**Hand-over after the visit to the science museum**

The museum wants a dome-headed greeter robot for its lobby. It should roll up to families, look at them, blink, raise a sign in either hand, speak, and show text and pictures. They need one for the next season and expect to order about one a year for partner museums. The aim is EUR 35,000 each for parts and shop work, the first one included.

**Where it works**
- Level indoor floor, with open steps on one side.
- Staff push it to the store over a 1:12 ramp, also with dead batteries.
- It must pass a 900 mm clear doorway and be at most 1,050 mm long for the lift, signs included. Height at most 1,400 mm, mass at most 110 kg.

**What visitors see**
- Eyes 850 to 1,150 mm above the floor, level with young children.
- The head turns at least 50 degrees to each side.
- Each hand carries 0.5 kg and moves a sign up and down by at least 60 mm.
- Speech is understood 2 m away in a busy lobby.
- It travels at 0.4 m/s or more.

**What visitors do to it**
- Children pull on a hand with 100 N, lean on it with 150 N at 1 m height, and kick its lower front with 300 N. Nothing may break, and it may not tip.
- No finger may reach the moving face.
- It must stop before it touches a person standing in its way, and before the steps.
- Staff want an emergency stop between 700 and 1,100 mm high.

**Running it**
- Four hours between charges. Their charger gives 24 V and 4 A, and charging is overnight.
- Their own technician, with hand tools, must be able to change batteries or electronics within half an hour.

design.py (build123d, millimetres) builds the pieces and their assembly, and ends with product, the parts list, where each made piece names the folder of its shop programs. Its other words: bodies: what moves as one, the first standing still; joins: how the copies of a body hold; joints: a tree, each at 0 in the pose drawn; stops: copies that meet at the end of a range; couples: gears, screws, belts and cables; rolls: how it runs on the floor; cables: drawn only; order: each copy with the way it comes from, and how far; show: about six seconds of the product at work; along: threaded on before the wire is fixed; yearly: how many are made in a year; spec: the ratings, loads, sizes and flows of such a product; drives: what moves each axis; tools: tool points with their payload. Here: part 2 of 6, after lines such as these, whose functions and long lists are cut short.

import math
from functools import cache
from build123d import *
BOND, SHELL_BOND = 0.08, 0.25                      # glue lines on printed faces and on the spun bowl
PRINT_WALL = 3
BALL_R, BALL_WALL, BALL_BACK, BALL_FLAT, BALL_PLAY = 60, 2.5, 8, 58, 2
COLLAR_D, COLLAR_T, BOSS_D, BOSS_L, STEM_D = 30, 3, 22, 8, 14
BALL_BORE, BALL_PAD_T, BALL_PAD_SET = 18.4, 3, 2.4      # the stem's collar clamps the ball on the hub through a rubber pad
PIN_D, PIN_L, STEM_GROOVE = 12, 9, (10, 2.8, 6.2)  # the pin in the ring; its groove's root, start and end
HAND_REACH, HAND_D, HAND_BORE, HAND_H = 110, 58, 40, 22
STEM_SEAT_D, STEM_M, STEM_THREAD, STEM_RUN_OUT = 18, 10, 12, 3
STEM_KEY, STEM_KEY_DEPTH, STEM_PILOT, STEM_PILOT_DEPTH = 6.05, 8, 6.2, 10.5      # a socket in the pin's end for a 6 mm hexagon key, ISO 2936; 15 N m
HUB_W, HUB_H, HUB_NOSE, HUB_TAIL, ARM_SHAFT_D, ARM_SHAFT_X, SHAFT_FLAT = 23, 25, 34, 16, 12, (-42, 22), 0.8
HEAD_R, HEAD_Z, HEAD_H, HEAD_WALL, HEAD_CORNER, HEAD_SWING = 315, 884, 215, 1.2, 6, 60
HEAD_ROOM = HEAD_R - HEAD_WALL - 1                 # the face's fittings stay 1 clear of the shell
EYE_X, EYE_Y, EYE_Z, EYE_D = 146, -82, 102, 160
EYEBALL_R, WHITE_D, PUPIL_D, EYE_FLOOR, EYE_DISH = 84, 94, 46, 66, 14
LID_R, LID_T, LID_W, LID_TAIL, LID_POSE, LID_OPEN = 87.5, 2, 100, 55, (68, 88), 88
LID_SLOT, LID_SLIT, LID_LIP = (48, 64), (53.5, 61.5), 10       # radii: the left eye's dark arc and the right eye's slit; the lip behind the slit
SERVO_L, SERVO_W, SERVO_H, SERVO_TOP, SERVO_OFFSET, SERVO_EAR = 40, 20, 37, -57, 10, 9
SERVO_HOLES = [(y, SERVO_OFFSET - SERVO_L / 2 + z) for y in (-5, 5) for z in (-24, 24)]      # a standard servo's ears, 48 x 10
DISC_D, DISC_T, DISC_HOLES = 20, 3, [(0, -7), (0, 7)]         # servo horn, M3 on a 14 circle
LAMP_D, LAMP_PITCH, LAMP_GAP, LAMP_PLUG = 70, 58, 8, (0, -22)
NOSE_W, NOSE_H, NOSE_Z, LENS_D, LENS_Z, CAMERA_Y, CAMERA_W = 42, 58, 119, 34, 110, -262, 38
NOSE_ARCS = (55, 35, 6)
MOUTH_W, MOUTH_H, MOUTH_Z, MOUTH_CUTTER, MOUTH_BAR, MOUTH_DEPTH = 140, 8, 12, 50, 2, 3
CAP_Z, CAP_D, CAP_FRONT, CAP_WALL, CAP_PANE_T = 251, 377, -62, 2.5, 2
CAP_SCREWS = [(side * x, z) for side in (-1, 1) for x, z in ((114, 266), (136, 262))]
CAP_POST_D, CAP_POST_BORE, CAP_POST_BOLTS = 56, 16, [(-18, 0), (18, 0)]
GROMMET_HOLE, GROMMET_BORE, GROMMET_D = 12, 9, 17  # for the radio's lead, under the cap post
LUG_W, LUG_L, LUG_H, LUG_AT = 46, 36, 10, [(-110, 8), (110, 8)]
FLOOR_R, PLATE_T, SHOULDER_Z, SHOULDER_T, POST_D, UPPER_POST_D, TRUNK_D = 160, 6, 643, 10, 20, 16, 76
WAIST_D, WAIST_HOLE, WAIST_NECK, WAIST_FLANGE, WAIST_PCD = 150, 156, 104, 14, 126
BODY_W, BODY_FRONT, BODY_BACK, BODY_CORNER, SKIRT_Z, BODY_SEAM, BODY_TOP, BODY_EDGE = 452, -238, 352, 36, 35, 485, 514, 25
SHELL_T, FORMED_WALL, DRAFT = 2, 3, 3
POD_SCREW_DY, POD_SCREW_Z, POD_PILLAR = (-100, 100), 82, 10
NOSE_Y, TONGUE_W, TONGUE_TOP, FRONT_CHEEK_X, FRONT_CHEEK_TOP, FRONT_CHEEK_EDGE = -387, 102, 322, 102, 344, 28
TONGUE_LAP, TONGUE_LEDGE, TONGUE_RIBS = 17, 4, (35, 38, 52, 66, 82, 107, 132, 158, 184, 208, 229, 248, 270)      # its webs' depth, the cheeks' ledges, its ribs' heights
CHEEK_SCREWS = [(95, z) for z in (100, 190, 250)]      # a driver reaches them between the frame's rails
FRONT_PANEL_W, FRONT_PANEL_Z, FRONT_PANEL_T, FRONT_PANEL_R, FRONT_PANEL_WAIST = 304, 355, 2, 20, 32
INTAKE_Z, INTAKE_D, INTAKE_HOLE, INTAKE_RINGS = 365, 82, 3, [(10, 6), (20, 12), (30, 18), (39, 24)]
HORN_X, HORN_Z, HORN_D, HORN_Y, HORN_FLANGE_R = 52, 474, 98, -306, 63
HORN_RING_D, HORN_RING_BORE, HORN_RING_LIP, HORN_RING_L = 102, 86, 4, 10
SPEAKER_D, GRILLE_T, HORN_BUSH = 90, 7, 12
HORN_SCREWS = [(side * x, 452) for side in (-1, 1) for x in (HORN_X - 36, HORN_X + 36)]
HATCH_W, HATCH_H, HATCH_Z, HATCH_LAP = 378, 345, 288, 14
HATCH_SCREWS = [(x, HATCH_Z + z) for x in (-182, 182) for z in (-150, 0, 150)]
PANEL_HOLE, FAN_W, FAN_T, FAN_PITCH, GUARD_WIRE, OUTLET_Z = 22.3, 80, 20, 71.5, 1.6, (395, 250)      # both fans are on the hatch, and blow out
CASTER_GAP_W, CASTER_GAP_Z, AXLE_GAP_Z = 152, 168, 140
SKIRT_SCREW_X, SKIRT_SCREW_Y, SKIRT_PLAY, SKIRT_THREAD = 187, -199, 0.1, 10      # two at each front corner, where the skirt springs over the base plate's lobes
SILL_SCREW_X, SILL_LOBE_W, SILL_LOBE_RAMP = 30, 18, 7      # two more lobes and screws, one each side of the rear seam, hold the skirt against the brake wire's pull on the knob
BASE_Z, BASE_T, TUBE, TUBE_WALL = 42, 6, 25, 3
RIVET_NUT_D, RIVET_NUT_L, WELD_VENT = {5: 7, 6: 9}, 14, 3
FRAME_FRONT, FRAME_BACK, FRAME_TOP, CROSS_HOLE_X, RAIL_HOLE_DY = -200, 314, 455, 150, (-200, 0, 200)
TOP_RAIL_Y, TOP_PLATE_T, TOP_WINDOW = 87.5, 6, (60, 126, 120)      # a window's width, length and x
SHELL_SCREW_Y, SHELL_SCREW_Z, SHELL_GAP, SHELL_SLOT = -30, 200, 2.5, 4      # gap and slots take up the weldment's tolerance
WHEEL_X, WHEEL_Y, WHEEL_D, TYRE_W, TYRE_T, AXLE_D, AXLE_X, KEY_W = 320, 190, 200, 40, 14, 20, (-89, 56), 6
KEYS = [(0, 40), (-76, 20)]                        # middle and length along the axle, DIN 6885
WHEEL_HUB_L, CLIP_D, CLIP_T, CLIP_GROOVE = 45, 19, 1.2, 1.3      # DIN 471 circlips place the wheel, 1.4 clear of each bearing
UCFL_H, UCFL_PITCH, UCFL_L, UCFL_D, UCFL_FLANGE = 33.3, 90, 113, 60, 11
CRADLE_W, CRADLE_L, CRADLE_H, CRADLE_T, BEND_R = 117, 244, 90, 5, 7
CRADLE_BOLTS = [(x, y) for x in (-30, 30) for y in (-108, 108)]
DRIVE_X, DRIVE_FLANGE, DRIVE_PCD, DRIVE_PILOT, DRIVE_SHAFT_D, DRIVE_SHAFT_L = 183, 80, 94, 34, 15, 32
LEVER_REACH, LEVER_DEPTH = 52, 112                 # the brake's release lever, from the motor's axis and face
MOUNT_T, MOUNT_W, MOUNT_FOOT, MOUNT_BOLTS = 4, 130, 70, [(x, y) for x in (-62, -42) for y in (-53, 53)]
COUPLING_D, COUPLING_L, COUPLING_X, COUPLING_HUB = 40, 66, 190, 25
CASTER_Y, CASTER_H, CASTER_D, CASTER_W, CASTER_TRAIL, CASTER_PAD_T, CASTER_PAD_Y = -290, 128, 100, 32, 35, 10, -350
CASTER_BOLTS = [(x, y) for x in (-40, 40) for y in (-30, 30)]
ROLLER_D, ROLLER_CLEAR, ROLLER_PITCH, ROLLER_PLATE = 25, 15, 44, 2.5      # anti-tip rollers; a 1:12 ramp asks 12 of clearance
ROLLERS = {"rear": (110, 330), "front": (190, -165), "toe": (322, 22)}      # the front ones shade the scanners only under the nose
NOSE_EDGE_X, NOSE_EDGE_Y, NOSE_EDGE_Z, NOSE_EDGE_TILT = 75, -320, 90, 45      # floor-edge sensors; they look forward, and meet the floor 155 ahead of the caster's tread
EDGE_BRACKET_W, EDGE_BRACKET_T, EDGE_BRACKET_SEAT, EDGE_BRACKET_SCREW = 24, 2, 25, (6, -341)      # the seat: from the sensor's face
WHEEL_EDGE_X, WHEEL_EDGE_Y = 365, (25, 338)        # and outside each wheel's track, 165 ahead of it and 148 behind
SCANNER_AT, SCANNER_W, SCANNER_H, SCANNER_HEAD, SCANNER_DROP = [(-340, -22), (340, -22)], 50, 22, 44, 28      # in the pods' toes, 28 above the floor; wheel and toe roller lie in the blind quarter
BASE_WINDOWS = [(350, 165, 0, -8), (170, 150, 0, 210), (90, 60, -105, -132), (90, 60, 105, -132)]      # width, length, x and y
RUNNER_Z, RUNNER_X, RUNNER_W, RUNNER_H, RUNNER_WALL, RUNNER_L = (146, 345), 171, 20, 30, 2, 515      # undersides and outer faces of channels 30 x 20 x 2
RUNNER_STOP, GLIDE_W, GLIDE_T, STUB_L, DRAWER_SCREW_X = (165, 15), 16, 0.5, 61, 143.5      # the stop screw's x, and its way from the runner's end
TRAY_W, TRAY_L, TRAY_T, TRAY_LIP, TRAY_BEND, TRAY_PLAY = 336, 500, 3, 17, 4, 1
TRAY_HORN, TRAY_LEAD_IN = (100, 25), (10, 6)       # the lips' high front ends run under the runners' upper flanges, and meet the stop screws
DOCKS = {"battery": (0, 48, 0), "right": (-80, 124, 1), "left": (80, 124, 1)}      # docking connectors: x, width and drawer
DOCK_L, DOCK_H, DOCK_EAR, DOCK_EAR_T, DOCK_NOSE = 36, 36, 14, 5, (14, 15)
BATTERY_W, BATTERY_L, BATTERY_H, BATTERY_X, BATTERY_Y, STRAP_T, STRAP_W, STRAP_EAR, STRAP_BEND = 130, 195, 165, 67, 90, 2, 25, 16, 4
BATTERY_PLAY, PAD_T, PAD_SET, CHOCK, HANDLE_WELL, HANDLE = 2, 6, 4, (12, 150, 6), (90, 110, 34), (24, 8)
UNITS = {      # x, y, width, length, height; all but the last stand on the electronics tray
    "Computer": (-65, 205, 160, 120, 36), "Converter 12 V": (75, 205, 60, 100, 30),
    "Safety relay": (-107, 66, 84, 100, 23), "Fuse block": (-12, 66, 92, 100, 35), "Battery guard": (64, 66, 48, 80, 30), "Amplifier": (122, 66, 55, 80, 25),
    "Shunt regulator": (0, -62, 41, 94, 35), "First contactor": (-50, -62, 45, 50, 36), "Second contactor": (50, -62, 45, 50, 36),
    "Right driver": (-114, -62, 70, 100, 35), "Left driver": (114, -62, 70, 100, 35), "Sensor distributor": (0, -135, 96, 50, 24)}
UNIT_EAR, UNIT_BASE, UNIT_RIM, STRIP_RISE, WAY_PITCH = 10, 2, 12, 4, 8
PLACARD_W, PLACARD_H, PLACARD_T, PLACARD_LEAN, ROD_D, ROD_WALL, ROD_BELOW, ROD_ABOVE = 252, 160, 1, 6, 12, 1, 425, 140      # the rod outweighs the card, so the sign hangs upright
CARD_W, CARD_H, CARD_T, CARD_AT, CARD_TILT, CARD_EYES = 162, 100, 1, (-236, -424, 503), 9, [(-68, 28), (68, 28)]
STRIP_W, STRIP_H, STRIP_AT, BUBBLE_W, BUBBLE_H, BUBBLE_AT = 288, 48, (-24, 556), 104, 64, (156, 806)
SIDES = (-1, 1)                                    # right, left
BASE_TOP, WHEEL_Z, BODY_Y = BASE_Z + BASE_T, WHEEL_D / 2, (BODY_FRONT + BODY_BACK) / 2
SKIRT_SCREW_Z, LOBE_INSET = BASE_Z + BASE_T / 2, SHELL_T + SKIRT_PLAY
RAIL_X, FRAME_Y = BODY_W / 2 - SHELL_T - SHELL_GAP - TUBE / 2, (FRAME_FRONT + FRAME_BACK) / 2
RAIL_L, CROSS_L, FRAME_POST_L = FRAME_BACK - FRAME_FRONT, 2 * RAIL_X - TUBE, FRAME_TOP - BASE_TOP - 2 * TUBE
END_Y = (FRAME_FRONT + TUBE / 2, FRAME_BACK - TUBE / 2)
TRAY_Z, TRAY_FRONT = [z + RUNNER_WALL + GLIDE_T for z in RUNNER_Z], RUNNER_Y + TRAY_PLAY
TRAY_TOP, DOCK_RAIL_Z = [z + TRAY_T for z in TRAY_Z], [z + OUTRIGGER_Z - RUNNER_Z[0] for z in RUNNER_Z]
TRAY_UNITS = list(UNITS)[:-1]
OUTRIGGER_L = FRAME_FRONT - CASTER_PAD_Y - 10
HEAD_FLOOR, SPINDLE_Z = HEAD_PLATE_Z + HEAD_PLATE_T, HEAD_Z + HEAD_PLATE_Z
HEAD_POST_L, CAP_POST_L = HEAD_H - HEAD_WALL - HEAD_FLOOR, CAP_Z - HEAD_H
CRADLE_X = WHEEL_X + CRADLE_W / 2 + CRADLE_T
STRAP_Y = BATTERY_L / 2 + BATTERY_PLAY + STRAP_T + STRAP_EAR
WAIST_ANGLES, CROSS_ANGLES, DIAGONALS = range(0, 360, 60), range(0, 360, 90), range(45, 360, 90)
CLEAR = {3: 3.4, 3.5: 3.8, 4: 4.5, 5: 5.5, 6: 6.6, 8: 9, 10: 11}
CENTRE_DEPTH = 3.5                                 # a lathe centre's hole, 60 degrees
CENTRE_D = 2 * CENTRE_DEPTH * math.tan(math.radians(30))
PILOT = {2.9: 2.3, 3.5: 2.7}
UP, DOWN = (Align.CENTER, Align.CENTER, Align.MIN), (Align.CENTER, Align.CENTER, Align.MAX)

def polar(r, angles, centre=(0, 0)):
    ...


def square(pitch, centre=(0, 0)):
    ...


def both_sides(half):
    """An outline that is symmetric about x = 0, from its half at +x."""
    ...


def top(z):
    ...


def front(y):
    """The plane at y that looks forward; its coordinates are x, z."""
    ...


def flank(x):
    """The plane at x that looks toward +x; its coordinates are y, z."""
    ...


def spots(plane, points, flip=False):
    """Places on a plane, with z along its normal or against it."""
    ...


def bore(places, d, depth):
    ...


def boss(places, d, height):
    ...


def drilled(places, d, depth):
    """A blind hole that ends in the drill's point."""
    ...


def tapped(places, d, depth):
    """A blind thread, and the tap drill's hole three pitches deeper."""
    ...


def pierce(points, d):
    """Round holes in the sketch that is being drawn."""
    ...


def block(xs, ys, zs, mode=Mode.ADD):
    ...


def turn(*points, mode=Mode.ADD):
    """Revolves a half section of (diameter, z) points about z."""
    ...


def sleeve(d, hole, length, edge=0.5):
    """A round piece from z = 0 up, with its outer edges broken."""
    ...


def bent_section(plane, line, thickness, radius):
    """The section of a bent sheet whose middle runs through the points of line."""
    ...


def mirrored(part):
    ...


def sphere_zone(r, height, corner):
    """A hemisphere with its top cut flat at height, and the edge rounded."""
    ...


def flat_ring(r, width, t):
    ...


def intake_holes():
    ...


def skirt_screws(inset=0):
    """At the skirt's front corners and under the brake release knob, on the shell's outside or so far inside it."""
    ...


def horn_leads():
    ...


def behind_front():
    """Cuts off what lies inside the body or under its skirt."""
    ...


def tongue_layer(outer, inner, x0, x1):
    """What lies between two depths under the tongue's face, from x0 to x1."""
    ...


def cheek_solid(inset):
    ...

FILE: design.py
@cache
def make_left_front_cheek():
    inner, ledge = TONGUE_W / 2, TONGUE_LAP + BOND
    with BuildPart() as p:
        add(cheek_solid(0))
        behind_front()
        add(cheek_solid(PRINT_WALL), mode=Mode.SUBTRACT)
        block((inner, inner + PRINT_WALL), (NOSE_Y + ledge + PRINT_WALL, 0), (0, CASTER_H), Mode.SUBTRACT)
        block((inner, inner + PRINT_WALL), (CASTER_PAD_Y - 3, 0), (0, CASTER_GAP_Z), Mode.SUBTRACT)
        add(tongue_layer(ledge, ledge + PRINT_WALL, inner - TONGUE_LEDGE, inner + PRINT_WALL))
        for x, z in CHEEK_SCREWS:
            block((x - 6, FRONT_CHEEK_X - 1.5), (BODY_FRONT - 14, BODY_FRONT), (z - 6, z + 6))
        bore(spots(front(BODY_FRONT), CHEEK_SCREWS, flip=True), PILOT[3.5], 13)
    return p.part


def make_front_panel():
    """Drawn flat, y being the height above the floor."""
    half = [(TONGUE_W / 2, TONGUE_TOP), (TONGUE_W / 2, FRONT_PANEL_Z), (FRONT_PANEL_W / 2, FRONT_PANEL_Z), (FRONT_PANEL_W / 2, BODY_SEAM)]
    with BuildPart() as p:
        with BuildSketch() as flat:
            Polygon(*both_sides(half), align=None)
            for corner, r in ((half[1], FRONT_PANEL_WAIST), (half[2], FRONT_PANEL_R)):
                fillet([flat.vertices().sort_by_distance(q)[0] for q in both_sides([corner])], r)
            pierce(intake_holes(), INTAKE_HOLE)
            pierce(HORN_SCREWS, CLEAR[3.5])
            pierce(horn_leads(), HORN_BUSH + 1)
        extrude(amount=FRONT_PANEL_T)
    return p.part


def make_horn_housing():
    """The two speaker tubes on their flange; z runs forward from the front panel, y is the height."""
    length, axes = BODY_FRONT - FRONT_PANEL_T - HORN_Y, [(side * HORN_X, HORN_Z) for side in SIDES]
    with BuildPart() as p:
        with BuildSketch():
            with Locations((0, HORN_Z)):
                SlotCenterToCenter(2 * HORN_X, 2 * HORN_FLANGE_R)
            with Locations((0, BODY_SEAM + 5)):
                Rectangle(BODY_W, HORN_D, align=(Align.CENTER, Align.MIN), mode=Mode.SUBTRACT)
        extrude(amount=2 * PRINT_WALL)
        boss(spots(top(0), axes), HORN_D, length)
        seat = length - GRILLE_T - 3
        bore(spots(top(length), axes), HORN_D - 2 * PRINT_WALL, length - seat)
        bore(spots(top(seat), axes), SPEAKER_D - 10, 4)
        bore(spots(top(seat - 4), axes), HORN_D - 2 * PRINT_WALL, seat - 4 - PRINT_WALL)
        boss(spots(top(0), HORN_SCREWS), 10, 14)
        bore(spots(top(0), HORN_SCREWS, flip=True), PILOT[3.5], 12)
        bush = FRONT_PANEL_T + SHELL_T + 1
        boss(spots(top(0), horn_leads(), flip=True), HORN_BUSH, bush)
        bore(spots(top(PRINT_WALL), horn_leads()), HORN_BUSH - 4, PRINT_WALL + bush)
    return p.part


@cache
def make_horn_ring():
    with BuildPart() as p:
        skirt = HORN_RING_L - HORN_RING_LIP
        turn((HORN_D + 0.3, -skirt), (HORN_RING_D, -skirt), (HORN_RING_D, HORN_RING_LIP - 1), (HORN_RING_D - 2, HORN_RING_LIP),
             (HORN_RING_BORE, HORN_RING_LIP), (HORN_RING_BORE, 0), (HORN_D + 0.3, 0))
    return p.part


@cache
def make_horn_grille():
    with BuildPart() as p:
        Cylinder(HORN_D / 2 - PRINT_WALL - 0.5, GRILLE_T, align=UP)
    return p.part


def make_hatch():
    """Drawn flat, y being the height above the floor."""
    with BuildPart() as p:
        with BuildSketch():
            with Locations((0, HATCH_Z)):
                RectangleRounded(HATCH_W, HATCH_H, 12)
            pierce(HATCH_SCREWS, CLEAR[4])
            pierce([stud for z in OUTLET_Z for stud in square(FAN_PITCH, (0, z))], 4)
            for k in range(-3, 4):
                with Locations(*((0, z + 10 * k) for z in OUTLET_Z)):
                    SlotOverall(2 * round(math.sqrt((FAN_W / 2 - 2) ** 2 - (10 * k) ** 2)), 6, mode=Mode.SUBTRACT)
        extrude(amount=SHELL_T)
    return p.part


# ======================================================================= head
def nose_plan():
    """The nose's slot as it lies on the sphere, seen from above."""
    lower, upper, corner = NOSE_ARCS
    front_y, back_y = -math.sqrt(HEAD_R ** 2 - (NOSE_Z - NOSE_H / 2) ** 2), -math.sqrt((HEAD_R - HEAD_WALL) ** 2 - (NOSE_Z + NOSE_H / 2) ** 2)
    with BuildSketch() as plan:
        Rectangle(NOSE_W, 2 * HEAD_R)
        for y, r in ((front_y + lower, lower), (back_y - upper, upper)):
            with Locations((0, y)):
                Circle(r, mode=Mode.INTERSECT)
        fillet(plan.vertices(), corner)
    return plan.sketch


def round_eye(side, r, angles):
    """Points in the middle of the shell's wall, on a circle about an eye's axis."""
    return [(x, -math.sqrt((HEAD_R - HEAD_WALL / 2) ** 2 - x ** 2 - z ** 2), z) for x, z in polar(r, angles, (side * EYE_X, EYE_Z))]


def brow_arcs(side):
    """The upper half of an eye's opening as it lies on the sphere, seen from above: three points of each arc."""
    rim = [(x, y) for x, y, _ in round_eye(side, EYE_D / 2, range(-10, 191, 10))]
    return [rim[k:k + 3] for k in range(0, len(rim) - 1, 2)]


def mouth_path():
    """Radius of the slot cutter's path, and the angle to each side at which it stops."""
    r = HEAD_R - HEAD_WALL - 8 + MOUTH_CUTTER / 2
    return r, math.degrees((MOUTH_W / 2 - 18) / HEAD_R)


def make_head_shell():
    r, angle = mouth_path()
    with BuildPart() as p:
        add(sphere_zone(HEAD_R, HEAD_H, HEAD_CORNER))
        add(sphere_zone(HEAD_R - HEAD_WALL, HEAD_H - HEAD_WALL, HEAD_CORNER - HEAD_WALL), mode=Mode.SUBTRACT)
        with BuildSketch(front(0)):
            with Locations(*((side * EYE_X, EYE_Z) for side in SIDES)):
                Circle(EYE_D / 2)
            split(bisect_by=front(EYE_Z))
        extrude(amount=HEAD_R, mode=Mode.SUBTRACT)
        with BuildSketch(top(EYE_Z)):              # the eyes' upper edges are cut upright
            for side in SIDES:
                with BuildLine() as brow:
                    arcs = [ThreePointArc(*points) for points in brow_arcs(side)]
                    first, last = arcs[0] @ 0, arcs[-1] @ 1
                    Polyline(last, (last.X, -HEAD_R), (first.X, -HEAD_R), first)
                make_face(brow.edges())
        extrude(amount=HEAD_H, dir=(0, 0, 1), mode=Mode.SUBTRACT)
        extrude(nose_plan(), HEAD_H, dir=(0, 0, 1), mode=Mode.SUBTRACT)
        with BuildSketch(top(MOUTH_Z)):
            SlotArc(Edge.make_circle(r, start_angle=270 - angle, end_angle=270 + angle), MOUTH_CUTTER)
        extrude(amount=MOUTH_H / 2, both=True, mode=Mode.SUBTRACT)
        bore(spots(top(HEAD_H), [(0, 0)]), GROMMET_HOLE, 5)
        bore(spots(top(HEAD_H), CAP_POST_BOLTS + LUG_AT), CLEAR[5], 5)
    return p.part


def make_grommet():
    """Pushed up through the crown, whose top is at z = 0."""
    with BuildPart() as p:
        turn((GROMMET_BORE, -HEAD_WALL - 2), (GROMMET_D, -HEAD_WALL - 2), (GROMMET_D, -HEAD_WALL), (GROMMET_HOLE, -HEAD_WALL), (GROMMET_HOLE, 0),
             (GROMMET_HOLE + 1.4, 0), (GROMMET_HOLE - 1, 3), (GROMMET_BORE, 3))
    return p.part


def make_cap():
    """The crown of the head's sphere, hollow, and open in front where the pane sits."""
    with BuildPart() as p:
        Sphere(HEAD_R, rotation=(0, 90, 0))
        Cylinder(CAP_D / 2, HEAD_R, align=UP, mode=Mode.INTERSECT)
        split(bisect_by=top(CAP_Z))
        split(bisect_by=front(CAP_FRONT), keep=Keep.BOTTOM)
        with BuildPart(mode=Mode.SUBTRACT):
            Sphere(HEAD_R - CAP_WALL, rotation=(0, 90, 0))
            split(bisect_by=top(CAP_Z + CAP_WALL))
        seat = CAP_FRONT + CAP_PANE_T
        for x, z in CAP_SCREWS:
            block((x - 4, x + 4), (seat, seat + 10), (CAP_Z + 1, z + 3))
        bore(spots(front(seat), CAP_SCREWS), PILOT[2.9], 9)
        boss(spots(top(CAP_Z), [(0, 0)]), CAP_POST_D, 10)
        bore(spots(top(CAP_Z + 10), [(0, 0)]), CAP_POST_BORE, 10)
        bore(spots(top(CAP_Z), CAP_POST_BOLTS, flip=True), 6, 6)
        bore(spots(top(CAP_Z), CAP_POST_BOLTS, flip=True), 5.2, 10)
    return p.part


def make_cap_pane():
    """Drawn flat, y being the height above the head's foot."""
    with BuildPart() as p:
        with BuildSketch() as flat:
            Circle(math.sqrt((HEAD_R - CAP_WALL - 0.4) ** 2 - CAP_FRONT ** 2))
            with Locations((0, CAP_Z + CAP_WALL + 0.3)):
                Rectangle(2 * HEAD_R, HEAD_R, align=(Align.CENTER, Align.MIN), mode=Mode.INTERSECT)
            fillet(flat.vertices(), 1)
            pierce(CAP_SCREWS, 3.2)
        extrude(amount=CAP_PANE_T)
    return p.part


def make_cap_post():
    with BuildPart() as p:
        sleeve(CAP_POST_D, CAP_POST_BORE, CAP_POST_L)
        bore(spots(top(CAP_POST_L), CAP_POST_BOLTS), CLEAR[5], CAP_POST_L)
    return p.part


@cache
def make_head_lug():
    """A flat thumb nut; two of them hold the head shell on its posts."""
    with BuildPart() as p:
        with BuildSketch():
            RectangleRounded(LUG_W, LUG_L, 5)
        extrude(amount=LUG_H)
        chamfer(p.edges().group_by(Axis.Z)[-1], 2.5)
        bore(spots(top(0), [(0, 0)], flip=True), 6, 6)
        bore(spots(top(0), [(0, 0)], flip=True), 5.2, 8)
    return p.part


EYE_FEET = [(-32, -EYE_FLOOR + 14), (32, -EYE_FLOOR + 14), (0, -EYE_FLOOR - 26)]


def eye_socket(slot, slot_width):
    """About the left eyeball's centre: the pink tube, its floor with the lid's slot, the lamp's bosses, the servo's wall and the foot."""
    back, foot, wall = -EYE_FLOOR + PRINT_WALL, HEAD_FLOOR - EYE_Z, SERVO_TOP - SERVO_EAR - 2.5
    with BuildPart() as p:
        with BuildSketch() as half:
            Polygon((WHITE_D / 2 - 9, back), (EYE_D / 2 + 2, back), (EYE_D / 2 + 2, -HEAD_R), (EYE_D / 2 - 0.5, -HEAD_R), (EYE_D / 2 - 0.5, -EYE_FLOOR), (WHITE_D / 2 - 9, -EYE_FLOOR), align=None)
            fillet(half.vertices().sort_by_distance((EYE_D / 2, -EYE_FLOOR))[0], EYE_DISH)
        revolve(axis=Axis.Y)
        with Locations((-EYE_X, -EYE_Y, -EYE_Z)):
            Sphere(HEAD_ROOM, rotation=(0, 0, 90), mode=Mode.INTERSECT)
        with BuildSketch(front(back)):
            Circle(slot[1])
            Circle(slot[0], mode=Mode.SUBTRACT)
            Rectangle(slot_width, EYE_D, align=(Align.CENTER, Align.MIN), mode=Mode.INTERSECT)
        extrude(amount=PRINT_WALL + 0.5, mode=Mode.SUBTRACT)
        for side in SIDES:
            block((side * (LAMP_PITCH / 2 - 4), side * (WHITE_D / 2 - 5)), (back - 2, back + LAMP_GAP), (-4, 4))
        bore(spots(front(back + LAMP_GAP), [(side * LAMP_PITCH / 2, 0) for side in SIDES], flip=True), PILOT[2.9], LAMP_GAP + 1)
        block((wall - 8, wall), (back - 1, SERVO_W / 2 + 5), (SERVO_OFFSET - SERVO_L - 9, SERVO_OFFSET + 9))
        block((wall - 8, wall), (-SERVO_W / 2 - 0.3, SERVO_W / 2 + 0.3), (SERVO_OFFSET - SERVO_L - 0.3, SERVO_OFFSET + 0.3), Mode.SUBTRACT)
        bore(spots(flank(wall), SERVO_HOLES), PILOT[2.9], 8)
        block((-40, 40), (back - 1, back + 18), (foot, foot + 16))
        block((-8, 8), (-EYE_FLOOR - 34, back), (foot, -EYE_D / 2))
        block((-40, 40), (back - 1, back + 3), (foot, -LID_SLOT[1]))
        bore(spots(top(foot), EYE_FEET, flip=True), PILOT[3.5], 12)
    return p.part


def make_left_socket():
    return eye_socket(LID_SLOT, EYE_D)


def make_right_socket():
    inner, outer, back = LID_SLIT[0], LID_SLIT[1] + 3.5, PRINT_WALL - EYE_FLOOR
    with BuildPart() as p:
        with BuildSketch():
            Polygon((inner - 2.5, back - 1), (inner - 0.5, back - 1), (inner - 0.5, back + LID_LIP), (outer, back + LID_LIP), (outer, back + LID_LIP + 2),
                    (inner - 2.5, back + LID_LIP + 2), align=None)
        revolve(axis=Axis.Y)
        block((-EYE_D, LID_W / 2 - PRINT_WALL - 1), (-EYE_FLOOR, 0), (0, EYE_D), Mode.INTERSECT)
        add(mirrored(eye_socket(LID_SLIT, LID_W + 2)))
    return p.part


@cache
def make_left_lid():
    """Shut, about its pivot: a round tongue of a sphere, and the arm that is screwed to the servo's horn."""
    half = LID_W / 2
    with BuildPart() as p:
        Sphere(LID_R, rotation=(0, 90, 0))
        Sphere(LID_R - LID_T, rotation=(0, 90, 0), mode=Mode.SUBTRACT)
        with BuildSketch(front(0)):
            Circle(half)
            Rectangle(LID_W, LID_R + 1, align=(Align.CENTER, Align.MIN))
        extrude(amount=LID_R, mode=Mode.INTERSECT)
        split(bisect_by=Plane.XY.rotated((-LID_TAIL, 0, 0)), keep=Keep.BOTTOM)
        with BuildSketch(flank(-half)):
            Circle(DISC_D / 2 + 2)
            Polygon((0, 0), *polar(math.sqrt(LID_R ** 2 - half ** 2) - 0.3, [180 - LID_TAIL, 190 - LID_TAIL, 198 - LID_TAIL]), (-8, 0), align=None)
        extrude(amount=PRINT_WALL)
        bore(spots(flank(-half + PRINT_WALL), DISC_HOLES), CLEAR[3], PRINT_WALL)
    return p.part


@cache
def make_eye_white():
    with BuildPart() as p:
        with Locations((0, 0, -EYE_FLOOR)):
            Sphere(EYEBALL_R)
        Cylinder(WHITE_D / 2, EYEBALL_R, align=UP, mode=Mode.INTERSECT)
        Cylinder(PUPIL_D / 2, EYEBALL_R, align=UP, mode=Mode.SUBTRACT)
    return p.part


@cache
def make_pupil():
    with BuildPart() as p:
        with Locations((0, 0, -EYE_FLOOR)):
            Sphere(EYEBALL_R)
        Cylinder(PUPIL_D / 2 - 0.05, EYEBALL_R, align=UP, mode=Mode.INTERSECT)
    return p.part


NOSE_FEET = [(-14, CAMERA_Y + 12), (14, CAMERA_Y + 12)]
MOUTH_FEET = polar(HEAD_R - 12, (262, 278))


def make_nose_bezel():
    """The black hood behind the nose's slot, on the stand that carries the camera."""
    shelf = LENS_Z - CAMERA_W / 2
    with BuildPart() as p:
        with BuildSketch(front(CAMERA_Y)):
            with Locations((0, NOSE_Z)):
                SlotOverall(NOSE_H + 12, NOSE_W + 8, rotation=90)
        extrude(amount=HEAD_R + CAMERA_Y)
        with BuildSketch(front(CAMERA_Y - 2)):
            with Locations((0, NOSE_Z)):
                SlotOverall(NOSE_H + 7, NOSE_W + 3, rotation=90)
        extrude(amount=HEAD_R + CAMERA_Y, mode=Mode.SUBTRACT)
        Sphere(HEAD_ROOM, rotation=(0, 0, 90), mode=Mode.INTERSECT)
        bore(spots(front(CAMERA_Y), [(0, LENS_Z)], flip=True), LENS_D + 1, 3)
        block((-20, 20), (CAMERA_Y - 2, CAMERA_Y + 2), (HEAD_FLOOR, shelf))
        block((-20, 20), (CAMERA_Y, CAMERA_Y + CAMERA_W), (shelf - 4, shelf))
        block((-20, 20), (CAMERA_Y, CAMERA_Y + 18), (HEAD_FLOOR, HEAD_FLOOR + 14))
        bore(spots(top(HEAD_FLOOR), NOSE_FEET, flip=True), PILOT[3.5], 12)
        bore(spots(top(shelf), [(0, CAMERA_Y + 28)]), CLEAR[4], 4)
    return p.part


def make_mouth_strip():
    r = HEAD_ROOM
    with BuildPart() as p:
        with BuildSketch(Plane.XZ):
            with Locations((r - 16, HEAD_FLOOR)):
                Rectangle(16, 14, align=Align.MIN)
            with Locations(*((r, MOUTH_Z + side * (MOUTH_H + MOUTH_BAR) / 4) for side in SIDES)):      # two slits, with a bar between them
                Rectangle(2 * MOUTH_DEPTH, (MOUTH_H - MOUTH_BAR) / 2, mode=Mode.SUBTRACT)
        span = math.degrees((MOUTH_W + 16) / HEAD_R)
        add(revolve(axis=Axis.Z, revolution_arc=span, mode=Mode.PRIVATE).rotate(Axis.Z, 270 - span / 2))
        bore(spots(top(HEAD_FLOOR), MOUTH_FEET, flip=True), PILOT[3.5], 12)
    return p.part


# ======================================================================= hands and signs
STEM_SEAT_L = BALL_FLAT - HUB_NOSE


@cache
def make_arm_ball():
    with BuildPart() as p:
        with BuildSketch():
            Circle(BALL_R)
            Circle(BALL_R - BALL_WALL, mode=Mode.SUBTRACT)
            with Locations((0, -BALL_FLAT)):
                Rectangle(COLLAR_D / 2, STEM_SEAT_L - BALL_PAD_SET, align=Align.MIN)
            with Locations((BALL_BORE / 2, -BALL_FLAT)):
                Rectangle(BALL_R, BALL_FLAT + BALL_BACK, align=Align.MIN, mode=Mode.INTERSECT)
        revolve(axis=Axis.Y)
    return p.part


@cache
def make_ball_pad():
    return flat_ring(COLLAR_D / 2, (COLLAR_D - BALL_BORE) / 2, BALL_PAD_T)


STEM_FACE = HAND_REACH - HAND_D / 2 - BALL_FLAT    # from the collar's seat to the ring
STEM_SHANK = STEM_SEAT_L + STEM_RUN_OUT + STEM_THREAD


@cache
def make_hand_stem():
    """Along z from the collar's seat: behind it a shoulder that bears on the hub, and M10; in front the pin that the ring turns on, with the key's socket."""
    root, start, end = STEM_GROOVE
    pin, tip = PIN_D - 0.05, STEM_FACE + PIN_L
    with BuildPart() as p:
        turn((0, -STEM_SHANK), (STEM_M - 2, -STEM_SHANK), (STEM_M, 1 - STEM_SHANK), (STEM_M, -STEM_SEAT_L), (STEM_SEAT_D, -STEM_SEAT_L), (STEM_SEAT_D, 0),
             (COLLAR_D, 0), (COLLAR_D, COLLAR_T - 1), (COLLAR_D - 2, COLLAR_T), (BOSS_D, COLLAR_T),
             (BOSS_D, BOSS_L - 1), (BOSS_D - 2, BOSS_L), (STEM_D, BOSS_L), (STEM_D, STEM_FACE), (pin, STEM_FACE), (pin, STEM_FACE + start), (root, STEM_FACE + start),
             (root, STEM_FACE + end), (pin, STEM_FACE + end), (pin, tip - 0.4), (pin - 0.8, tip), (0, tip))
        drilled([Pos(0, 0, tip)], STEM_PILOT, STEM_PILOT_DEPTH)
        hexagon(STEM_KEY, tip - STEM_KEY_DEPTH, tip, Mode.SUBTRACT)
    return p.part


HAND_SCREW_Y = HAND_D / 2 - (STEM_GROOVE[1] + STEM_GROOVE[2]) / 2


@cache
def make_hand_ring():
    with BuildPart() as p:
        turn((HAND_BORE, -HAND_H / 2), (HAND_D - 1, -HAND_H / 2), (HAND_D, 0.5 - HAND_H / 2), (HAND_D, HAND_H / 2 - 0.5), (HAND_D - 1, HAND_H / 2),
             (HAND_BORE + 1, HAND_H / 2), (HAND_BORE, HAND_H / 2 - 0.5))
        bore(spots(front(HAND_D / 2), [(0, 0)], flip=True), PIN_D, 12)
        bore(spots(top(HAND_H / 2), [(0, HAND_SCREW_Y)]), 3, HAND_H)
    return p.part


def flat_card(w, h, t, corner, holes=()):
    with BuildPart() as p:
        with BuildSketch():
            RectangleRounded(w, h, corner)
            if holes:
                pierce(holes, 4)
        extrude(amount=t)
    return p.part


def make_placard():
    return flat_card(PLACARD_W, PLACARD_H, PLACARD_T, 14)


def make_name_card():
    return flat_card(CARD_W, CARD_H, CARD_T, 8, CARD_EYES)


def make_name_strip():
    return flat_card(STRIP_W, STRIP_H, CARD_T, 3)


def make_speech_card():
    with BuildPart() as p:
        with BuildSketch():
            RectangleRounded(BUBBLE_W, BUBBLE_H, 12)
            Polygon((-30, -BUBBLE_H / 2), (-14, -BUBBLE_H / 2 - 12), (-10, -BUBBLE_H / 2), align=None)
        extrude(amount=CARD_T)
    return p.part


def make_placard_rod():
    with BuildPart() as p:
        Cylinder(ROD_D / 2, ROD_BELOW + ROD_ABOVE, align=UP)
        Cylinder(ROD_D / 2 - ROD_WALL, ROD_BELOW + ROD_ABOVE, align=UP, mode=Mode.SUBTRACT)
    return p.part


# ======================================================================= frame and running gear
def frame_tube(length, nuts=(), across=(), vent=False, size=6):
    """Square tube along x: holes for rivet nuts of this size in its upper wall and for M5 ones through its sides, and a vent for welding."""
    with BuildPart() as p:
        with BuildSketch(Plane.YZ):
            Rectangle(TUBE, TUBE)
            Rectangle(TUBE - 2 * TUBE_WALL, TUBE - 2 * TUBE_WALL, mode=Mode.SUBTRACT)
        extrude(amount=length / 2, both=True)
        if nuts:
            bore(spots(top(TUBE / 2), [(x, 0) for x in nuts]), RIVET_NUT_D[size], 2 * TUBE_WALL)
        if across:
            bore(spots(front(-TUBE / 2), [(x, 0) for x in across]), RIVET_NUT_D[5], TUBE)
        if vent:
            bore(spots(front(-TUBE / 2), [(length / 4, 0)]), WELD_VENT, 2 * TUBE_WALL)
    return p.part


@cache
def make_lower_rail():
    return frame_tube(RAIL_L, nuts=RAIL_HOLE_DY, across=[SHELL_SCREW_Y - FRAME_Y])


@cache
def make_upper_rail():
    return frame_tube(RAIL_L)


@cache
def make_cross_rail():
    return frame_tube(CROSS_L, nuts=(-CROSS_HOLE_X, CROSS_HOLE_X), vent=True)


def dock_screws(*names):
    """x of the screws in these docking connectors' ears."""
    return [DOCKS[name][0] + side * (DOCKS[name][1] + DOCK_EAR) / 2 for name in names for side in SIDES]


def make_caster_rail():
    return frame_tube(CROSS_L, nuts=dock_screws("battery"), vent=True)


def make_dock_rail():
    return frame_tube(CROSS_L, nuts=dock_screws("right", "left"), vent=True)

def make_battery_rail():
    return frame_tube(CROSS_L, nuts=(-DRAWER_SCREW_X, DRAWER_SCREW_X), vent=True, size=5)


STUB_X = (CROSS_L - STUB_L) / 2


@cache
def make_runner_stub():
    """Carries a runner of the electronics' drawer, and leaves the batteries' way free."""
    return frame_tube(STUB_L, nuts=[DRAWER_SCREW_X - STUB_X], size=5)


RUNNER_HOLE = (RUNNER_X - RUNNER_STOP[0], RUNNER_L - RUNNER_STOP[1])


@cache
def make_runner():
    """A channel along y, its back on x = 0. Both flanges are drilled for the stop screw, so that it serves either side."""
    with BuildPart() as p:
        with BuildSketch(front(0)):
            Rectangle(RUNNER_W, RUNNER_H, align=(Align.MIN, Align.CENTER))
            with Locations((RUNNER_WALL, 0)):
                Rectangle(RUNNER_W, RUNNER_H - 2 * RUNNER_WALL, align=(Align.MIN, Align.CENTER), mode=Mode.SUBTRACT)
        extrude(amount=-RUNNER_L)
        bore(spots(top(RUNNER_H / 2), [RUNNER_HOLE]), CLEAR[4], RUNNER_H)
    return p.part


@cache
def make_glide_tape():
    with BuildPart() as p:
        Box(GLIDE_W, RUNNER_L, GLIDE_T, align=(Align.CENTER, Align.MIN, Align.MIN))
    return p.part


FRAME_POST_Z = BASE_TOP + TUBE + FRAME_POST_L / 2


@cache
def make_frame_post():
    return frame_tube(FRAME_POST_L, across=[SHELL_SCREW_Z - FRAME_POST_Z])      # the hole also vents the weld


def make_outrigger():
    return frame_tube(OUTRIGGER_L)


EDGE_BRACKET_SCREWS = [(side * EDGE_BRACKET_SCREW[0], EDGE_BRACKET_SCREW[1]) for side in SIDES]
EDGE_BRACKET_BOLTS = [(side * NOSE_EDGE_X + x, y) for side in SIDES for x, y in EDGE_BRACKET_SCREWS]
NOSE_EDGE = Pos(0, NOSE_EDGE_Y, NOSE_EDGE_Z) * Rot(180 - NOSE_EDGE_TILT, 0, 0)      # a sensor's face, z along its beam


def make_caster_pad():
    """Its two ears carry the brackets of the front edge sensors."""
    ear, rear = NOSE_EDGE_X + EDGE_BRACKET_W / 2, CASTER_PAD_Y + 22
    half = [(ear, CASTER_PAD_Y), (ear, rear), (54, rear), (54, FRAME_FRONT + TUBE - 6)]
    with BuildPart() as p:
        with BuildSketch() as flat:
            Polygon(*both_sides(half), align=None)
            fillet(flat.vertices(), 6)
            pierce([(x, CASTER_Y + y) for x, y in CASTER_BOLTS], 8)
            pierce(EDGE_BRACKET_BOLTS, 4)
        extrude(amount=CASTER_PAD_T)
    return p.part


@cache
def make_edge_bracket():
    """Screwed under an ear of the caster pad; its leg stands square to the sensor, clear of the caster's swing."""
    t, z = EDGE_BRACKET_T, CASTER_H - EDGE_BRACKET_T / 2
    seat = (NOSE_EDGE * Pos(0, 0, -EDGE_BRACKET_SEAT - t / 2)).position
    knee, (toe,) = (seat.Y - (z - seat.Z) / math.tan(math.radians(NOSE_EDGE_TILT)), z), polar(12, [-NOSE_EDGE_TILT], (seat.Y, seat.Z))
    with BuildPart() as p:
        extrude(bent_section(Plane.YZ, [(CASTER_PAD_Y, z), knee, toe], t, t), EDGE_BRACKET_W / 2, both=True)
        bore([NOSE_EDGE * Pos(0, 0, -EDGE_BRACKET_SEAT)], 12.2, t)
        bore(spots(top(CASTER_H), EDGE_BRACKET_SCREWS), CLEAR[4], t)
    return p.part


BASE_SCREWS = both_sides([*((RAIL_X, FRAME_Y + dy) for dy in RAIL_HOLE_DY), *((CROSS_HOLE_X, y) for y in END_Y)])
CRADLE_SCREWS = both_sides([(WHEEL_X + x, WHEEL_Y + y) for x, y in CRADLE_BOLTS])
MOUNT_SCREWS = both_sides([(DRIVE_X + x, WHEEL_Y + y) for x, y in MOUNT_BOLTS])
ROLLER_AT = [(side * x, y) for side in SIDES for x, y in ROLLERS.values()]
WHEEL_EDGE_AT = [(side * WHEEL_EDGE_X, y) for side in SIDES for y in WHEEL_EDGE_Y]
SCANNER_EARS = [(side * (SCANNER_W / 2 + 6), 0) for side in SIDES]
SCANNER_SCREWS = [(x + dx, y) for x, y in SCANNER_AT for dx, _ in SCANNER_EARS]
ROLLER_SCREWS = [(x + side * ROLLER_PITCH / 2, y) for x, y in ROLLER_AT for side in SIDES]
WHEEL_SLOT, LOBE_THREADS = (TYRE_W + 10, WHEEL_D - 10), [Pos(0, 0, -BASE_Z) * at for at in skirt_screws(LOBE_INSET)]


def unit_screws(*names):
    return [(x, y + side * (length + UNIT_EAR) / 2) for x, y, _, length, _ in map(UNITS.get, names) for side in SIDES]


def make_base_plate():
    """Its wings carry the wheels, and reach on under the pods for scanners, toe rollers and edge sensors. Its front and rear lobes take the skirt's screws."""
    edge, tip, wing = RAIL_X + TUBE / 2 - 1, CRADLE_X - 4, (WHEEL_Y - CRADLE_L / 2, WHEEL_Y + CRADLE_L / 2)
    (scan_x, scan_y), heel, lobe = SCANNER_AT[1], WHEEL_EDGE_Y[1] + 14, (BODY_W / 2 - LOBE_INSET, BODY_FRONT + LOBE_INSET)
    toe, rear, sill = scan_y - SCANNER_W / 2 - 4, BODY_BACK - 9, BODY_BACK - LOBE_INSET
    near, far = (SILL_SCREW_X + side * SILL_LOBE_W / 2 for side in SIDES)
    half = [(SKIRT_SCREW_X - 24, FRAME_FRONT), (SKIRT_SCREW_X - 9, lobe[1]), lobe, (lobe[0], SKIRT_SCREW_Y + 9), (edge, SKIRT_SCREW_Y + 19), (edge, wing[0]), (edge + 26, wing[0]),
            (scan_x - SCANNER_W / 2 - 18, toe), (tip, toe), (tip, heel), (WHEEL_EDGE_X - 14, heel), (WHEEL_EDGE_X - 30, wing[1]), (edge - 4, wing[1]), (edge - 34, rear),
            (far + SILL_LOBE_RAMP, rear), (far, sill), (near, sill), (near - SILL_LOBE_RAMP, rear)]
    with BuildPart() as p:
        with BuildSketch() as flat:
            Polygon(*both_sides(half), align=None)
            corners = flat.vertices()
            lobes = [corners.sort_by_distance(q)[0] for q in both_sides([lobe])]
            fillet([v for v in corners if v not in lobes], 4)
            fillet([flat.vertices().sort_by_distance(q)[0] for q in both_sides([lobe])], BODY_CORNER - LOBE_INSET)
            with Locations(*((side * WHEEL_X, WHEEL_Y) for side in SIDES)):
                RectangleRounded(*WHEEL_SLOT, 6, mode=Mode.SUBTRACT)
            for w, length, *at in BASE_WINDOWS:
                with Locations(tuple(at)):
                    RectangleRounded(w, length, 25, mode=Mode.SUBTRACT)
            pierce(BASE_SCREWS, CLEAR[6])
            pierce(CRADLE_SCREWS + MOUNT_SCREWS, 6)
            pierce(ROLLER_SCREWS, 5)
            pierce(WHEEL_EDGE_AT, 12)
            pierce(SCANNER_AT, SCANNER_HEAD + 1)
            pierce(SCANNER_SCREWS, 4)
            pierce(unit_screws("Sensor distributor"), 3)
        extrude(amount=BASE_T)
        tapped(LOBE_THREADS, 3, SKIRT_THREAD)
    return p.part


@cache
def make_scanner():
    """It hangs head down from its flange, at z = 0."""
    with BuildPart() as p:
        with BuildSketch():
            RectangleRounded(SCANNER_W + 24, SCANNER_W, 4)
            pierce(SCANNER_EARS, CLEAR[4])
        extrude(amount=3)
        Box(SCANNER_W, SCANNER_W, SCANNER_H, align=UP)
        turn((0, 0), (0, -SCANNER_DROP), (SCANNER_HEAD - 6, -SCANNER_DROP), (SCANNER_HEAD, -10), (SCANNER_HEAD, 0))
    return p.part


@cache
def make_wheel_cradle():
    """A trough that holds both flange bearings of a wheel; the axle drops into its slots. The bearings slide on the axle to meet its walls, and are locked last."""
    x, axle = (CRADLE_W + CRADLE_T) / 2, WHEEL_Z - BASE_TOP
    with BuildPart() as p:
        extrude(bent_section(Plane.XZ, [(-x, CRADLE_H), (-x, CRADLE_T / 2), (x, CRADLE_T / 2), (x, CRADLE_H)], CRADLE_T, BEND_R), CRADLE_L / 2, both=True)
        with BuildSketch(Plane.YZ):
            with Locations((0, CRADLE_H)):
                SlotCenterToCenter(2 * (CRADLE_H - axle), AXLE_D + 6, rotation=90)
            with Locations(*((side * UCFL_PITCH / 2, axle) for side in SIDES)):
                Circle(CLEAR[10] / 2)
            with Locations(*((dy, POD_SCREW_Z - BASE_TOP) for dy in POD_SCREW_DY)):
                Circle(2.5)
            with Locations(*((side * CRADLE_L / 2, CRADLE_H) for side in SIDES)):
                Rectangle(50, 50, rotation=45)
        extrude(amount=CRADLE_W, both=True, mode=Mode.SUBTRACT)
        with BuildSketch():
            RectangleRounded(*WHEEL_SLOT, 6)
            with Locations(*CRADLE_BOLTS):
                Circle(CLEAR[6] / 2)
        extrude(amount=CRADLE_T, mode=Mode.SUBTRACT)
    return p.part


@cache
def make_drive_mount():
    axle = WHEEL_Z - BASE_TOP
    with BuildPart() as p:
        extrude(bent_section(Plane.XZ, [(-MOUNT_FOOT, MOUNT_T / 2), (MOUNT_T / 2, MOUNT_T / 2), (MOUNT_T / 2, axle + DRIVE_FLANGE / 2 + 4)], MOUNT_T, BEND_R), MOUNT_W / 2, both=True)
        bore(spots(flank(MOUNT_T), [(0, axle)]), DRIVE_PILOT + 0.3, MOUNT_T)
        bore(spots(flank(MOUNT_T), polar(DRIVE_PCD / 2, DIAGONALS, (0, axle))), CLEAR[6], MOUNT_T)
        bore(spots(top(MOUNT_T), MOUNT_BOLTS), CLEAR[6], MOUNT_T)
    return p.part


@cache
def make_axle():
    """Along z, from the wheel's middle; the keyways face +y."""
    with BuildPart() as p:
        a, b = AXLE_X
        turn((0, a), (AXLE_D - 2, a), (AXLE_D - 0.02, a + 1), (AXLE_D - 0.02, b - 1), (AXLE_D - 2, b), (CENTRE_D, b), (0, b - CENTRE_DEPTH))
        for side in SIDES:
            near, far = side * WHEEL_HUB_L / 2, side * (WHEEL_HUB_L / 2 + CLIP_GROOVE)
            turn((CLIP_D, near), (AXLE_D, near), (AXLE_D, far), (CLIP_D, far), mode=Mode.SUBTRACT)
        with BuildSketch(front(AXLE_D / 2)):
            for z, length in KEYS:
                with Locations((0, z)):
                    SlotOverall(length, KEY_W, rotation=90)
        extrude(amount=3.5, mode=Mode.SUBTRACT)       # DIN 6885, 6 x 6
    return p.part


@cache
def make_key(length):
    with BuildPart() as p:
        with BuildSketch(front(AXLE_D / 2 + 2.5)):
            SlotOverall(length - 0.1, KEY_W - 0.02, rotation=90)
        extrude(amount=KEY_W)
    return p.part


@cache
def make_circlip():
    with BuildPart() as p:
        with BuildSketch():
            Circle(CLIP_D / 2 + 2.6)
            with Locations((0, -CLIP_D / 2 - 1.5)):
                RectangleRounded(11, 5, 2)
            pierce([(0, 0)], CLIP_D + 0.02)
            pierce([(side * 3, -CLIP_D / 2 - 1.8) for side in SIDES], 2)
            Rectangle(1.5, CLIP_D, align=(Align.CENTER, Align.MAX), mode=Mode.SUBTRACT)
        extrude(amount=CLIP_T / 2, both=True)
    return p.part


@cache
def make_wheel_centre():
    rim, hub = WHEEL_D - 2 * TYRE_T, WHEEL_HUB_L / 2
    half = [(AXLE_D, hub), (42, hub), (46, 5), (rim - 16, 5), (rim - 12, TYRE_W / 2), (rim, TYRE_W / 2)]
    with BuildPart() as p:
        turn(*half, *((d, -z) for d, z in reversed(half)))
        block((-KEY_W / 2, KEY_W / 2), (0, AXLE_D / 2 + 2.8), (-hub, hub), Mode.SUBTRACT)
        bore(spots(top(hub), polar(54, WAIST_ANGLES)), 34, 2 * hub)
    return p.part


@cache
def make_tyre():
    with BuildPart() as p:
        Cylinder(WHEEL_D / 2, TYRE_W)
        fillet(p.edges().filter_by(GeomType.CIRCLE), 8)
        Cylinder(WHEEL_D / 2 - TYRE_T, TYRE_W, mode=Mode.SUBTRACT)
    return p.part


@cache
def make_flange_housing():
    """UCFL204, its face on z = 0."""
    ears = [(0, side * UCFL_PITCH / 2) for side in SIDES]
    with BuildPart() as p:
        with BuildSketch():
            Polygon(*both_sides([(UCFL_D / 4, -UCFL_L / 2 + 4), (UCFL_D / 2, -8), (UCFL_D / 2, 8), (UCFL_D / 4, UCFL_L / 2 - 4)]), align=None)
            with Locations(*ears):
                Circle((UCFL_L - UCFL_PITCH) / 2)
            pierce(ears, 12)
        extrude(amount=UCFL_FLANGE)
        Cone(UCFL_D / 2, UCFL_D / 2 - 3, 25.5, align=UP)
        Cylinder(15.05, 25.5, align=UP, mode=Mode.SUBTRACT)
    return p.part


@cache
def make_flange_insert():
    with BuildPart() as p:
        turn((AXLE_D, 2.3), (30, 2.3), (30, UCFL_H), (AXLE_D, UCFL_H))
        bore(spots(flank(15), [(0, UCFL_H - 4)]), 5, 10)
    return p.part


@cache
def make_drive_motor():
    """Gearhead, brushless motor, brake and encoder, behind the face at z = 0; the brake's release lever points to +x, and is pulled away from the face."""
    with BuildPart() as p:
        with BuildSketch():
            RectangleRounded(DRIVE_FLANGE, DRIVE_FLANGE, 5)
        extrude(amount=-46)
        turn((0, 3), (DRIVE_PILOT, 3), (DRIVE_PILOT, -46), (76, -46), (76, -92), (70, -92), (70, -124), (56, -124), (56, -144), (0, -144))
        block((0, LEVER_REACH + 6), (-6, 6), (-LEVER_DEPTH, 4 - LEVER_DEPTH))
        bore(spots(top(4 - LEVER_DEPTH), [(LEVER_REACH, 0)]), 3, 4)
        bore(spots(top(3), [(0, 0)]), DRIVE_SHAFT_D + 0.1, 23)
        bore(spots(top(0), polar(DRIVE_PCD / 2, DIAGONALS)), 6, 12)
    return p.part


@cache
def make_drive_shaft():
    with BuildPart() as p:
        turn((0, -19.9), (DRIVE_SHAFT_D, -19.9), (DRIVE_SHAFT_D, DRIVE_SHAFT_L - 0.5), (DRIVE_SHAFT_D - 1, DRIVE_SHAFT_L), (0, DRIVE_SHAFT_L))
        block((-2.5, 2.5), (0, DRIVE_SHAFT_D / 2 + 2), (9, DRIVE_SHAFT_L - 2))
    return p.part


COUPLING_SCREWS = [(DRIVE_SHAFT_D / 2, COUPLING_HUB / 2), (AXLE_D / 2, COUPLING_L - COUPLING_HUB / 2)]


@cache
def make_coupling():
    with BuildPart() as p:
        sleeve(COUPLING_D, DRIVE_SHAFT_D + 0.02, COUPLING_L)
        bore(spots(top(COUPLING_L), [(0, 0)]), AXLE_D, COUPLING_HUB + 1)
        block((-2.51, 2.51), (0, DRIVE_SHAFT_D / 2 + 2.3), (0, COUPLING_HUB), Mode.SUBTRACT)
        block((-KEY_W / 2, KEY_W / 2), (0, AXLE_D / 2 + 2.8), (COUPLING_L - COUPLING_HUB, COUPLING_L), Mode.SUBTRACT)
        bore(spots(flank(COUPLING_D / 2), [(0, z) for _, z in COUPLING_SCREWS]), 5, COUPLING_D / 2)
    return p.part


def make_caster_plate():
    """Its face on z = 0; the king pin's neck runs in the fork's crown."""
    with BuildPart() as p:
        with BuildSketch():
            RectangleRounded(105, 85, 8)
            pierce(CASTER_BOLTS, CLEAR[8])
        extrude(amount=-3)
        turn((0, -3), (66, -3), (66, -9), (20, -9), (20, -17), (32, -17), (32, -21), (0, -21))
    return p.part


def make_caster_fork():
    axle = CASTER_D / 2 - CASTER_H
    with BuildPart() as p:
        turn((20.1, -9.05), (66, -9.05), (66, -16.95), (20.1, -16.95))
        with BuildSketch(flank(CASTER_W / 2 + 4)):
            Polygon((-24, -14), (24, -14), (CASTER_TRAIL + 11, axle), (CASTER_TRAIL - 11, axle), align=None)
            with Locations((CASTER_TRAIL, axle)):
                Circle(12)
        extrude(amount=3)
        boss(spots(flank(0), [(CASTER_TRAIL, axle)]), 12, CASTER_W / 2 + 9)
        mirror(about=Plane.YZ)
    return p.part


def small_wheel(d, width, hub, axle):
    with BuildPart() as p:
        Cylinder(d / 2, width)
        fillet(p.edges().filter_by(GeomType.CIRCLE), width / 5)
        Cylinder(axle, hub)
        Cylinder(axle / 2 + 0.05, hub, mode=Mode.SUBTRACT)
    return p.part


def make_caster_wheel():
    return small_wheel(CASTER_D, CASTER_W, CASTER_W + 7.6, 12)


ROLLER_Z = ROLLER_CLEAR + ROLLER_D / 2


@cache
def make_roller_fork():
    axle = ROLLER_Z - BASE_Z
    with BuildPart() as p:
        block((0, ROLLER_PITCH / 2 + 7), (-12, 12), (-ROLLER_PLATE, 0))
        block((0, 8), (-8, 8), (-ROLLER_PLATE, 0), Mode.SUBTRACT)
        block((8, 10), (-8, 8), (axle - 6, 0))
        boss(spots(flank(0), [(0, axle)]), 5, 11)
        bore(spots(top(0), [(ROLLER_PITCH / 2, 0)]), CLEAR[5], ROLLER_PLATE)
        mirror(about=Plane.YZ)
    return p.part


@cache
def make_roller():
    return small_wheel(ROLLER_D, 13, 15.6, 5)


# ======================================================================= drawers
DRAWER_SCREWS = [(side * DRAWER_SCREW_X, END_Y[1]) for side in SIDES]
STRAP_STUDS = [(side * BATTERY_X, BATTERY_Y + end * STRAP_Y) for side in SIDES for end in SIDES]
PLUG_Y = TRAY_FRONT + DOCK_L / 2


def drawer(docks, windows, holes, d):
    """A tray between two runners. Two screws at the rear free it; it leaves its docking connectors, and comes 400 out through the hatch.
    windows: x, y, width and length; the last is the grip."""
    x, (horn, high), (lead, drop), rear = (TRAY_W - TRAY_T) / 2, TRAY_HORN, TRAY_LEAD_IN, TRAY_FRONT + TRAY_L
    with BuildPart() as p:
        extrude(bent_section(front(TRAY_FRONT), [(-x, high), (-x, TRAY_T / 2), (x, TRAY_T / 2), (x, high)], TRAY_T, TRAY_BEND), TRAY_L, dir=(0, 1, 0))
        block((-TRAY_W, TRAY_W), (TRAY_FRONT + horn, rear), (TRAY_LIP, high), Mode.SUBTRACT)
        with BuildSketch(flank(0)):
            Polygon((TRAY_FRONT, high), (TRAY_FRONT, high - drop), (TRAY_FRONT + lead, high), align=None)
        extrude(amount=TRAY_W, both=True, mode=Mode.SUBTRACT)
        with BuildSketch():
            for *at, w, length in windows:
                with Locations(tuple(at)):
                    RectangleRounded(w, length, 8)
        extrude(amount=TRAY_T, mode=Mode.SUBTRACT)
        bore(spots(top(TRAY_T), DRAWER_SCREWS), CLEAR[5], TRAY_T)
        bore(spots(top(TRAY_T), [(x, PLUG_Y) for x in dock_screws(*docks)]), 4, TRAY_T)
        bore(spots(top(TRAY_T), holes), d, TRAY_T)
    return p.part


def make_battery_tray():
    return drawer(["battery"], [(0, -88, 280, 70), (0, 258, 260, 44)], STRAP_STUDS, 6)


def make_electronics_tray():
    vents = [(x, y, w - 2 * UNIT_RIM, length - 2 * UNIT_RIM) for x, y, w, length, _ in map(UNITS.get, TRAY_UNITS)]
    return drawer(["right", "left"], [*vents, (0, 300, 110, 28)], unit_screws(*TRAY_UNITS), 3)


def dock_half(width, length, height, hole):
    """A docking connector's case behind its face at y = 0, with two ears, and a row of cable entries along its top."""
    block((-width / 2, width / 2), (0, length), (0, height))
    block((-width / 2 - DOCK_EAR, width / 2 + DOCK_EAR), (length / 2 - 9, length / 2 + 9), (0, DOCK_EAR_T))
    block((4 - width / 2, width / 2 - 4), (length / 2 - 6, length / 2 + 6), (height, height + STRIP_RISE))
    bore(spots(top(DOCK_EAR_T), [(side * (width + DOCK_EAR) / 2, length / 2) for side in SIDES]), hole, DOCK_EAR_T)


SOCKET_H = TRAY_TOP[0] + DOCK_H - DOCK_RAIL_Z[0] - TUBE / 2


@cache
def make_dock_plug(width):
    high, reach = DOCK_NOSE
    with BuildPart() as p:
        with BuildSketch(front(0)):
            with Locations((0, DOCK_H - SOCKET_H / 2)):
                Rectangle(width - 12, high)
        extrude(amount=reach)
        chamfer(p.edges().group_by(Axis.Y)[0], 2.5)
        dock_half(width, DOCK_L, DOCK_H, CLEAR[4])
    return p.part


@cache
def make_dock_socket(width):
    high, reach = DOCK_NOSE
    with BuildPart() as p:
        dock_half(width, -TUBE, SOCKET_H, CLEAR[6])
        with BuildSketch(front(0)):
            with Locations((0, SOCKET_H / 2)):
                Rectangle(width - 11, high + 1)
        extrude(amount=reach, mode=Mode.SUBTRACT)
    return p.part


def strap_line():
    """y, z of the strap's middle."""
    t = STRAP_T
    y = BATTERY_L / 2 + BATTERY_PLAY + t / 2
    return both_sides([(STRAP_Y + 11, t / 2), (y, t / 2), (y, BATTERY_H + PAD_SET + t / 2)])


@cache
def make_battery_strap():
    with BuildPart() as p:
        extrude(bent_section(Plane.YZ, strap_line(), STRAP_T, STRAP_BEND), STRAP_W / 2, both=True)
        bore(spots(top(STRAP_T), [(0, end * STRAP_Y) for end in SIDES]), CLEAR[6], STRAP_T)
    return p.part


@cache
def make_strap_pad():
    return flat_card(STRAP_W - 2, BATTERY_L - 40, PAD_T, 2)


@cache
def make_battery_chock():
    return flat_card(*CHOCK, 3)


TERMINALS, TERMINAL_H, FUSE_H = [(-45, -75), (45, -75)], 8, 18      # minus, plus


@cache
def make_battery():
    """Its carrying handle bridges a well in the lid."""
    (w, length, deep), (grip, thick) = HANDLE_WELL, HANDLE
    with BuildPart() as p:
        Box(BATTERY_W, BATTERY_L, BATTERY_H, align=UP)
        fillet(p.edges(), 4)
        with BuildSketch(top(BATTERY_H)):
            RectangleRounded(w, length, 10)
        extrude(amount=-deep, mode=Mode.SUBTRACT)
        block((-grip / 2, grip / 2), (-length / 2, length / 2), (BATTERY_H - thick, BATTERY_H))
        boss(spots(top(BATTERY_H), TERMINALS), 14, TERMINAL_H)
        bore(spots(top(BATTERY_H + TERMINAL_H), TERMINALS), 6, TERMINAL_H)
    return p.part


def make_battery_fuse():
    with BuildPart() as p:
        Box(20, 20, FUSE_H, align=UP)
        Cylinder(3, TERMINAL_H - 1, align=DOWN)
    return p.part


@cache
def make_unit(name, fins=0, strips=(1,)):
    """A cased electrical unit on a base with two ears, and a strip of keyed plug-in terminals along its top, at one end or at both."""
    _, _, w, length, h = UNITS[name]
    with BuildPart() as p:
        Box(w, length + 2 * UNIT_EAR, UNIT_BASE, align=UP)
        Box(w, length, h, align=UP)
        chamfer(p.edges().group_by(Axis.Z)[-1], 1.5)
        for k in range(fins):
            x = (k - (fins - 1) / 2) * (w - 16) / fins
            block((x - 2, x + 2), (-length, length / 2 - 22), (h - 8, h), Mode.SUBTRACT)
        for end in strips:
            block((4 - w / 2, w / 2 - 4), (end * (length / 2 - 16), end * (length / 2 - 4)), (h, h + STRIP_RISE))
        bore(spots(top(UNIT_BASE), [(0, side * (length + UNIT_EAR) / 2) for side in SIDES]), CLEAR[3], UNIT_BASE)
    return p.part


# ======================================================================= waist
TOP_SCREWS = [(a * CROSS_HOLE_X, b * TOP_RAIL_Y) for a in SIDES for b in SIDES]
WAIST_BOLTS = polar(WAIST_PCD / 2, WAIST_ANGLES)


def make_top_plate():
    with BuildPart() as p:
        with BuildSketch():
            RectangleRounded(2 * CROSS_HOLE_X + 30, 2 * TOP_RAIL_Y + TUBE, 10)
            pierce([(0, 0)], TRUNK_D)
            pierce(WAIST_BOLTS, CLEAR[8])
            pierce(TOP_SCREWS, CLEAR[6])
            with Locations(*((side * TOP_WINDOW[2], 0) for side in SIDES)):
                RectangleRounded(*TOP_WINDOW[:2], 15, mode=Mode.SUBTRACT)
        extrude(amount=TOP_PLATE_T)
    return p.part
